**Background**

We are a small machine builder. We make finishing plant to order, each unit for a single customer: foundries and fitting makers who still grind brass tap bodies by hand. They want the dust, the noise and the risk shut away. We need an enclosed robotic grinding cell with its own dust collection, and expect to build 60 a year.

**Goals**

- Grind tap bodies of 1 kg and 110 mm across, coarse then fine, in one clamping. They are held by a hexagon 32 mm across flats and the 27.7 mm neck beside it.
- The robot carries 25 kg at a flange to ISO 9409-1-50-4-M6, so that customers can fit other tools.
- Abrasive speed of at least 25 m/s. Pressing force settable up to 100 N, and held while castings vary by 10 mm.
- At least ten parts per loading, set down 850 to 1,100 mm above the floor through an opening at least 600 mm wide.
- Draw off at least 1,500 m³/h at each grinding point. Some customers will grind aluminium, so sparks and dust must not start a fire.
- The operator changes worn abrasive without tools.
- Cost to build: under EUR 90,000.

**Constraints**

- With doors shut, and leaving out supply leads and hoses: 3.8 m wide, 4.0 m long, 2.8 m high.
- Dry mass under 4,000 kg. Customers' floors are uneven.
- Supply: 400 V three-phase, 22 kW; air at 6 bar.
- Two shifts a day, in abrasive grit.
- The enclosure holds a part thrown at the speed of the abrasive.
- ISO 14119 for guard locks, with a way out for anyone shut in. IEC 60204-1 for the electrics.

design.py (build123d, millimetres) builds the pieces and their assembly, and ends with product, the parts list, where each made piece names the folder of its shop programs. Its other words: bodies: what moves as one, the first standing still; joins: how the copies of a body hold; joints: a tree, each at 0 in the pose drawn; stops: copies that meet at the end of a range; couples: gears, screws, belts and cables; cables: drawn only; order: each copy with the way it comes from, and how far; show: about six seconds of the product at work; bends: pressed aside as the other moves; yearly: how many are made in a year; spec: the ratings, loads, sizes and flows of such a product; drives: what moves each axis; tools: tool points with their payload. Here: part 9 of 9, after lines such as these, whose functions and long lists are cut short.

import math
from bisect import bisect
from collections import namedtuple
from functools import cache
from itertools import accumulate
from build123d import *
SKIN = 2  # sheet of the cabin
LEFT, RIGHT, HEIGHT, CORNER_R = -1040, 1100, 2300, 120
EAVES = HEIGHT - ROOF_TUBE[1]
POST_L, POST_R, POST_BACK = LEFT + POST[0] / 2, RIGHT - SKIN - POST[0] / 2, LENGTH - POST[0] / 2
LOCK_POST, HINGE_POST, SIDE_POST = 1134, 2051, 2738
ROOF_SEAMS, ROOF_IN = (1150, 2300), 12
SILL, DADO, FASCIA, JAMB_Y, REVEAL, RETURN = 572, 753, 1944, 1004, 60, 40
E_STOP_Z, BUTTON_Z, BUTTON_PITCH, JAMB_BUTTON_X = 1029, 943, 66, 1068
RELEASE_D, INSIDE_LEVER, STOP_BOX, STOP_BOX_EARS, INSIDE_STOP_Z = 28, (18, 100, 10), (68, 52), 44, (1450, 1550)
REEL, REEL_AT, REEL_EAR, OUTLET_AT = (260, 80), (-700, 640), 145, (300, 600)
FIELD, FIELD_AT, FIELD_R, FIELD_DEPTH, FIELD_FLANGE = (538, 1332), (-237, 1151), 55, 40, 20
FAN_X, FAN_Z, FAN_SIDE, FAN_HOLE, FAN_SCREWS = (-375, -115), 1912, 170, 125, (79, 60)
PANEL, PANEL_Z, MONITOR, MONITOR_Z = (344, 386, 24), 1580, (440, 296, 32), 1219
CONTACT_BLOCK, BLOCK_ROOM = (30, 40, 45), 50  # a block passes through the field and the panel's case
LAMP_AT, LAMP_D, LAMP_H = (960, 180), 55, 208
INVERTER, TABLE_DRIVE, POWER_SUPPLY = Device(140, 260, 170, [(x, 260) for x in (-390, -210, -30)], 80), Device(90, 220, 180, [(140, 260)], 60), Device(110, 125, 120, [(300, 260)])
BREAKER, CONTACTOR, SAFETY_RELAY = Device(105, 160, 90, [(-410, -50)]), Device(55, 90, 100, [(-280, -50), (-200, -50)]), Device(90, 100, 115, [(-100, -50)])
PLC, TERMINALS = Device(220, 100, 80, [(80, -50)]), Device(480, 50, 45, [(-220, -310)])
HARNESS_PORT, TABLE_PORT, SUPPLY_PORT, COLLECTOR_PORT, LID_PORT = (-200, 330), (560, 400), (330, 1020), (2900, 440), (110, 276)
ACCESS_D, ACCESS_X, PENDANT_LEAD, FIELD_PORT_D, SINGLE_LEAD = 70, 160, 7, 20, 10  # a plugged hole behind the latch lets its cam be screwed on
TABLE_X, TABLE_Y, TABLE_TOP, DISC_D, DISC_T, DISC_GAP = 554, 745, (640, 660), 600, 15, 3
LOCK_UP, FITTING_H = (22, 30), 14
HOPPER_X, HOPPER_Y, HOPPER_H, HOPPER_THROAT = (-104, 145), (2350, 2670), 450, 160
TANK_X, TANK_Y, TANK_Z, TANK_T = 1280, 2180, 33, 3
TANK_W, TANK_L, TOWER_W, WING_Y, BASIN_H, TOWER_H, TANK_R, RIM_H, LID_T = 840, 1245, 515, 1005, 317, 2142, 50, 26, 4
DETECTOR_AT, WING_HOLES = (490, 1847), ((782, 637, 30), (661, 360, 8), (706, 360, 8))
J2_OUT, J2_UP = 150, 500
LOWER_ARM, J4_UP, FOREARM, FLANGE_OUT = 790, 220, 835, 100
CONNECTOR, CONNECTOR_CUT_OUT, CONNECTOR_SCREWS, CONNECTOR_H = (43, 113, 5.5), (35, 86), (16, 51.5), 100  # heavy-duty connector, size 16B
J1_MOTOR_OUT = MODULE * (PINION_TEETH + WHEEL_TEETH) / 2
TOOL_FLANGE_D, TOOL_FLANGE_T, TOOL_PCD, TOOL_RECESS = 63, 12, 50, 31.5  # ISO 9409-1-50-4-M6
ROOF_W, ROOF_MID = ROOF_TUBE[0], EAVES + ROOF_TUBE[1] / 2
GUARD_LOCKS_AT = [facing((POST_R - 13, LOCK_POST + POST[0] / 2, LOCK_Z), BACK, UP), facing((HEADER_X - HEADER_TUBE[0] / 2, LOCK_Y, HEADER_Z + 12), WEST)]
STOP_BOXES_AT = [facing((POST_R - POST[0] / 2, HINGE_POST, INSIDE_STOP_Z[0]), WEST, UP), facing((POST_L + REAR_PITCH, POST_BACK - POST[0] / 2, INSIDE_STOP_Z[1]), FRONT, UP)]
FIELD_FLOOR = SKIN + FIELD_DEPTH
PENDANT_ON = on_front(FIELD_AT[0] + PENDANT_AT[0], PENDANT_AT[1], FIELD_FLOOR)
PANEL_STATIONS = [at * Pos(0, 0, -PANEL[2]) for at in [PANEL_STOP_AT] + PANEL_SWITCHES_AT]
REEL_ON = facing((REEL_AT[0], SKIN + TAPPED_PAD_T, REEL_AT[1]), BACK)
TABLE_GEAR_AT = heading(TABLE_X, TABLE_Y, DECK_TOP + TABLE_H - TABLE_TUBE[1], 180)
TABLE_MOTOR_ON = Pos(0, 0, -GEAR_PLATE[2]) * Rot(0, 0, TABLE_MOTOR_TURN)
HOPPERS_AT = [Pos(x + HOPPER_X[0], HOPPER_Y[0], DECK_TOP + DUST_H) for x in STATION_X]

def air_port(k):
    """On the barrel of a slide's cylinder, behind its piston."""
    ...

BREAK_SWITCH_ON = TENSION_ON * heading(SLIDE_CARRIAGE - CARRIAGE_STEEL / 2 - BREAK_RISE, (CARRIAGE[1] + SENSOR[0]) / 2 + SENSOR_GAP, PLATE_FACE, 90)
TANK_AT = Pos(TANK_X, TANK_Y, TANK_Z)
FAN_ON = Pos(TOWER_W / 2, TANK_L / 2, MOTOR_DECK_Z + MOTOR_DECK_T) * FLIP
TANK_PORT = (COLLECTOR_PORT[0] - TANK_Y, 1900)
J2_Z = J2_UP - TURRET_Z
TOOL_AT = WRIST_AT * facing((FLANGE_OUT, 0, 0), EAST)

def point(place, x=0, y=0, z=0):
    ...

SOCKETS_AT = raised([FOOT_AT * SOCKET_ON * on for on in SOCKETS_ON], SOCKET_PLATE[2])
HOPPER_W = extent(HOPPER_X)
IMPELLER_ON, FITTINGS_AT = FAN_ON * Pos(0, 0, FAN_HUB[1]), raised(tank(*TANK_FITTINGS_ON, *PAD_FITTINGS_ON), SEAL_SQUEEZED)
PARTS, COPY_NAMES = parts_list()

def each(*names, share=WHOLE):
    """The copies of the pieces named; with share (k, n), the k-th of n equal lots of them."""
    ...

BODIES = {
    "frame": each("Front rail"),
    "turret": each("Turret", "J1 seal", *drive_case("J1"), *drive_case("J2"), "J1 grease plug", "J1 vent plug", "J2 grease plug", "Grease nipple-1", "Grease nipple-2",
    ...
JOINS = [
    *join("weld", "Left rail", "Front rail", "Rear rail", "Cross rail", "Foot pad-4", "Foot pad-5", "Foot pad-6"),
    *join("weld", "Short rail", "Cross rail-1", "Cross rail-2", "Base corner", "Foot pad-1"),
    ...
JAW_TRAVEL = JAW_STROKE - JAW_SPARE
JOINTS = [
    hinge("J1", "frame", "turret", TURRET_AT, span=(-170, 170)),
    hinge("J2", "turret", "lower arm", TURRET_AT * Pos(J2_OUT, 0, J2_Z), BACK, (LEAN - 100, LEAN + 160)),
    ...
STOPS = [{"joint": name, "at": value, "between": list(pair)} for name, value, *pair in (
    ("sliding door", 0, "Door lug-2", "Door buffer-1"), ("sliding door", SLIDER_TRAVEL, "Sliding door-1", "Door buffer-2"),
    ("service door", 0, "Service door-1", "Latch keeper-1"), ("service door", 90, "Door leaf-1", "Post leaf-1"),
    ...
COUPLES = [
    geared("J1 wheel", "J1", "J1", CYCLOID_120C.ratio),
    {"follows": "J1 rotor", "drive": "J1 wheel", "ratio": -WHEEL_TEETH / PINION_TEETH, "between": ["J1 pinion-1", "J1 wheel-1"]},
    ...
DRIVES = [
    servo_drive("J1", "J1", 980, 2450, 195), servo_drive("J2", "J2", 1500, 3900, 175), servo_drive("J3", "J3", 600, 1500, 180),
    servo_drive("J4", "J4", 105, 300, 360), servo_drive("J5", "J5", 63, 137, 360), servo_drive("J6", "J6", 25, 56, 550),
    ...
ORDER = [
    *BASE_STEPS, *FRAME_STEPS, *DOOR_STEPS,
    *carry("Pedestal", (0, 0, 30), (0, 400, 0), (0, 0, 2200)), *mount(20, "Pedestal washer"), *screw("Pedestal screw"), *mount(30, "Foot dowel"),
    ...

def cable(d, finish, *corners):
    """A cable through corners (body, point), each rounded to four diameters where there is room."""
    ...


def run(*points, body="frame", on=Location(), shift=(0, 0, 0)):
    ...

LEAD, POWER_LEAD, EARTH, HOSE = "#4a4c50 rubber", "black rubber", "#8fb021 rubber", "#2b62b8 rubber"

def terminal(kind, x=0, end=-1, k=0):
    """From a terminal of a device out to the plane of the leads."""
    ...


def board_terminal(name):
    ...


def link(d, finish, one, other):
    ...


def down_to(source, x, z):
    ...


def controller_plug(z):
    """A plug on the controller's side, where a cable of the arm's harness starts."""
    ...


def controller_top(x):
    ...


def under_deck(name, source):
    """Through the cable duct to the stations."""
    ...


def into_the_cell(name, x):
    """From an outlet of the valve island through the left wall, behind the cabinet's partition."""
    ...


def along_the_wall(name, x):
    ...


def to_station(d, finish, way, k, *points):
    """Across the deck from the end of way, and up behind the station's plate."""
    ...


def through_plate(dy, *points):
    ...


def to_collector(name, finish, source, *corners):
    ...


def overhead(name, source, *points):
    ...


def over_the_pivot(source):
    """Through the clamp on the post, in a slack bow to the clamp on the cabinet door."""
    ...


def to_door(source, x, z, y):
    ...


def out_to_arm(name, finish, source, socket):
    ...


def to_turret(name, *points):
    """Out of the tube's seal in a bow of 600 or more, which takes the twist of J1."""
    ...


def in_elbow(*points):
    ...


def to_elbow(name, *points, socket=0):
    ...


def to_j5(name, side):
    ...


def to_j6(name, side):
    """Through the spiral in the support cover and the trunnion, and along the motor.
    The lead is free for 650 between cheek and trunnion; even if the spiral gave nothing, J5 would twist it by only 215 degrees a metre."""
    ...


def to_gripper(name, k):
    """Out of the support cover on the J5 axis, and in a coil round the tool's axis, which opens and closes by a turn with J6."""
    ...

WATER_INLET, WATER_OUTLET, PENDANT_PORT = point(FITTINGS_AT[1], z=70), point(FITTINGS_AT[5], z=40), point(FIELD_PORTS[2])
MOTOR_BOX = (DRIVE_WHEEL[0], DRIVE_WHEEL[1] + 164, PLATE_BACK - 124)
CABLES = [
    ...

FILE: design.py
    *[cable(4, LEAD, *to_door(source, x, z, y)) for source, (x, y, z) in zip((terminal(SAFETY_RELAY, 13), *(terminal(PLC, 10 * k - 30) for k in range(3))), (point(at, z=PANEL[2] - SKIN - CONTACT_BLOCK[2]) for at in PANEL_STATIONS))],
    cable(7, LEAD, *to_door(terminal(PLC, -40), FIELD_AT[0], MONITOR_Z, FIELD_FLOOR)),
    *[cable(4, LEAD, *to_door(board_terminal("fans"), x + 58, FAN_Z, 45)) for x in FAN_X],
    # The pendant's lead runs to the hub of its reel, and from the reel's rim through the bush
    cable(PENDANT_LEAD, POWER_LEAD, *over_the_pivot(controller_top(-800)), *run((0, 0, REEL[1] + 35), (0, 0, REEL[1]), body="cabinet door", on=REEL_ON)),
    cable(PENDANT_LEAD, POWER_LEAD, *run((REEL_AT[0] + 98, 70, PENDANT_PORT[2]), (PENDANT_PORT[0], 70, PENDANT_PORT[2]), body="cabinet door"),
          *run((80, -195, 22), (80, -162, 22), body="cabinet door", on=PENDANT_ON)),
    # Under the roof
    overhead("beacon", board_terminal("beacon"), (*LAMP_AT, ROOF_MID), (*LAMP_AT, HEIGHT - 14)),
    *[overhead(f"lamp {k}", board_terminal("lamps"), (200, 800, ROOF_MID), (200, 1000, EAVES - 60), (200, y - 80, EAVES - 60), (200, y - 22, EAVES - 18)) for k, y in enumerate(ROOF_SEAMS, 1)],
    overhead("sliding lock", terminal(SAFETY_RELAY, 36, 1), (880, 420, ROOF_MID), point(GUARD_LOCKS_AT[1], 190, 0, 12), point(GUARD_LOCKS_AT[1], 52, 0, 12)),
    overhead("service lock", terminal(SAFETY_RELAY, 27, 1), (900, 900, ROOF_MID), (900, 1171, 2100), (900, 1171, 1890), (POST_R - 11, 1171, 1860), point(GUARD_LOCKS_AT[0], 52, 0, 12)),
    *[overhead(name, source, (900, 900, ROOF_MID), (JAMB_BUTTON_X, y, 2100), (JAMB_BUTTON_X, y, z), (JAMB_BUTTON_X, JAMB_Y + SKIN + CONTACT_BLOCK[2], z))
      for name, source, y, z in (("jamb stop", terminal(SAFETY_RELAY, -13), 1099, E_STOP_Z), *((f"button {k + 1}", terminal(PLC, 20 * k), 1101, BUTTON_Z - k * BUTTON_PITCH) for k in range(4)))],
    *[overhead(f"inside stop {k}", terminal(SAFETY_RELAY, -18 - 5 * k), *way, point(box, 300, 20, STOP_BOX[1] / 2), point(box, STOP_BOX[0] / 2 + 14, 20, STOP_BOX[1] / 2))
      for k, (box, way) in enumerate(zip(STOP_BOXES_AT, ([(920, 900, ROOF_MID), (920, 1060, EAVES - 30), (920, HINGE_POST, EAVES - 30), (920, HINGE_POST, 1900)], [(-380, 900, ROOF_MID), (-380, 1060, EAVES - 30), (-380, 3200, EAVES - 30), (0, 3370, EAVES - 30)])), 1)],
    # To the turntable, the stations and the collector
    cable(SINGLE_LEAD, POWER_LEAD, *down_to(terminal(TABLE_DRIVE, 0), 60, 700), *run((60, *TABLE_PORT), (TABLE_X, *TABLE_PORT)),
          *run((0, 130, -129), (0, 62, -129), on=TABLE_GEAR_AT * TABLE_MOTOR_ON)),
    *[to_station(10, POWER_LEAD, under_deck(f"belt {k + 1}", terminal(INVERTER, k=k)), k, (MOTOR_BOX[0], MOTOR_BOX[1] + 80, MOTOR_BOX[2]), MOTOR_BOX) for k in range(2)],
    *[to_station(6, HOSE, along_the_wall(f"air {2 * k + j + 1}", 40 * k + 20 * j - 20), k, *through_plate(10 * j - 10, point(port, z=20), point(port)))
      for k in range(2) for j, port in enumerate((air_port(0) * Pos(0, 0, FITTING_H), air_port(1) * Pos(0, 0, LOCK_UP[1] + FITTING_H)))],
    *[to_station(4, LEAD, under_deck(f"break {k + 1}", terminal(PLC, 80 - 10 * k)), k,
                 *through_plate(10, point(BREAK_SWITCH_ON, 110, -80, 30), point(BREAK_SWITCH_ON, 110, 0, 12), point(BREAK_SWITCH_ON, 52, 0, 12))) for k in range(2)],
    to_collector("fan", POWER_LEAD, terminal(INVERTER, k=2), *run(((RIGHT + TANK_X) / 2, COLLECTOR_PORT[0], TANK_Z + TANK_PORT[1])),
                 *run((80, *TANK_PORT), (90, TANK_L / 2 - 260, TANK_PORT[1]), on=TANK_AT), *run((0, 260, -124), (0, 164, -124), on=TANK_AT * FAN_ON)),
    to_collector("detector", LEAD, terminal(PLC, -20),
                 *run((-90, TANK_PORT[0] + 10, TANK_PORT[1]), (60, TANK_PORT[0] + 10, TANK_PORT[1]), (60, 900, 1990), (440, 900, 1990), (440, *DETECTOR_AT), (TOWER_W, *DETECTOR_AT), on=TANK_AT)),
    *[to_collector(name, LEAD, source, *run((-90, TANK_L + 130, 400), on=TANK_AT), *run(*points, on=at))
      for name, source, at, *points in (("valve", board_terminal("valve"), FITTINGS_AT[1], (0, -100, 130), (0, -100, 48), (0, -23, 48)), ("level", terminal(PLC, -60), FITTINGS_AT[2], (0, 0, 130), (0, 0, 40)))],
    *[link(5, LEAD, *[run((0, 0, 40), (0, 0, 70), on=at) for at in FITTINGS_AT[k:k + 2]]) for k in (2, 3)],
    # To the arm and through it
    out_to_arm("power", POWER_LEAD, controller_plug(75), 0),
    out_to_arm("signals", POWER_LEAD, controller_plug(130), 1),
    *[cable(6, HOSE, *into_the_cell(f"grip {k}", 20 * k - 80), *run((8 * k - 12, 24, CONNECTOR_H + 70), (8 * k - 12, 24, CONNECTOR_H), on=SOCKETS_AT[1])) for k in (1, 2)],
    to_turret("J1", (-J1_MOTOR_OUT, 130, 340), (-J1_MOTOR_OUT, 130, 209), (-J1_MOTOR_OUT, 62, 209)),
    to_turret("J2", (14, 130, 340), (14, 150, 120), (J2_OUT, 225, 120), (J2_OUT, 225, J2_Z - 62)),
    to_elbow("J3", (46, 26, 204), (60, 30, 187), (92, 30, 169), (112, 33, 125), (92, 33, 90), (70, 35, 70), (62, 52, 62), (55, 80, 55), (55, 156, 55), (18, 156, 55)),
    to_elbow("J4", (32, -9.5, 210.5), (52, -14, 183), (74, -12, 170), (98, -8, 150), (110, 0, 125), (126, 0, 130), (126, 0, 170), (133, 0, 177)),
    to_elbow("J4 brake", (40, 22, 213), (59, 22, 213), socket=1),
    cable(3, POWER_LEAD, *in_elbow((59, -22, J4_UP), (44, -22, J4_UP), (44, -41, J4_UP), (77, -41, J4_UP))),
    to_j5("J5 power", 1), to_j5("J5 encoder", -1), to_j6("J6 power", -1), to_j6("J6 encoder", 1),
    to_gripper("air 1", 1), to_gripper("jaw sensor", 0), to_gripper("air 2", -1),
]


# ---------------------------------------------------------------- a working cycle

def arm(*angles, **more):
    return {**{f"J{k}": angle for k, angle in enumerate(angles, 1)}, **more}

JAWS_OPEN, JAWS_SHUT = ({"jaw 1": gap, "jaw 2": gap} for gap in (JAW_TRAVEL, 0))
HIGH, OVER_NEST, IN_NEST = (arm(-128.3, j2, j3, 0, j5, 51.7) for j2, j3, j5 in ((-3.2, 14.1, 79.1), (-2.5, 26.6, 65.9), (-0.73, 31.99, 58.74)))
CYCLE = [  # seconds, and where the joints go
    (1.0, arm(15.2, -23, 47.2, 33.6, -28.3, -30.3)),
    (0.4, arm(12.4, -10.7, 41.3, 23.3, -32.8, -19.9)),  # the coarse belt
    (0.2, arm(12.3, -10.4, 41.1, 23.1, -32.9, -19.7, **{"coarse float": 4})),
    (0.8, {"J6": 160}),
    (0.5, arm(0, -32.1, 51.2, 0, -19.1, 180, **{"coarse float": 0})),
    (0.6, arm(-50.6, -3.8, 35.1, -66.9, -57.2, 231.8)),
    (0.3, arm(-41.7, 6.5, 27.5, -57.8, -51.8, 224.5)),  # the fine belt
    (0.2, arm(-41.5, 6.8, 27.3, -57.7, -51.7, 224.4, **{"fine float": 4})),
    (0.8, {"J6": 44}),
    (0.4, arm(-48, -18, 43, -30, -20, 0, **{"fine float": 0})),
    (1.0, HIGH),
    (1.6, {"turntable": 180}),  # the other tray comes in
    (0.3, OVER_NEST),
    (0.3, IN_NEST),
    (0.3, JAWS_OPEN),
    (0.3, JAWS_SHUT),
    (0.3, OVER_NEST),
    (0.3, HIGH),
    (1.2, arm(0, 0, 0, 0, 0, 0)),
]
SHOW = [{"move": {**move, **{name: round(720 * clock) for name in ("coarse drive wheel", "fine drive wheel", "impeller")}}, "seconds": seconds}
        for (seconds, move), clock in zip(CYCLE, accumulate(seconds for seconds, _ in CYCLE))]

product = {
    "name": "Enclosed robotic grinding cell",
    "yearly": 60,
    "pieces": {name: piece.entry for name, piece in PARTS.items()},
    "bodies": BODIES, "joins": JOINS, "joints": JOINTS, "stops": STOPS, "couples": COUPLES, "drives": DRIVES, "order": ORDER, "cables": CABLES, "show": SHOW,
    "bends": [[belt, "Workpiece-1"] for belt in each("Abrasive belt")],
    "tools": [{"on": "Tool flange-1", "at": point(TOOL_AT), "payload_kg": 25}],
    "spec": {"grams": 3400000,
             "volts": 400, "watts": 22000, "mates": [["Tool flange-1", f"PCD {TOOL_PCD}"]],
             "flows": [{"of": "air", "bar": 0.02, "in": point(HOPPERS_AT[0], HOPPER_W / 2, HOPPER_THROAT / 2, 50), "out": point(TANK_AT, TOWER_W / 2, 300, TOWER_H), "bore": 60}]},
}
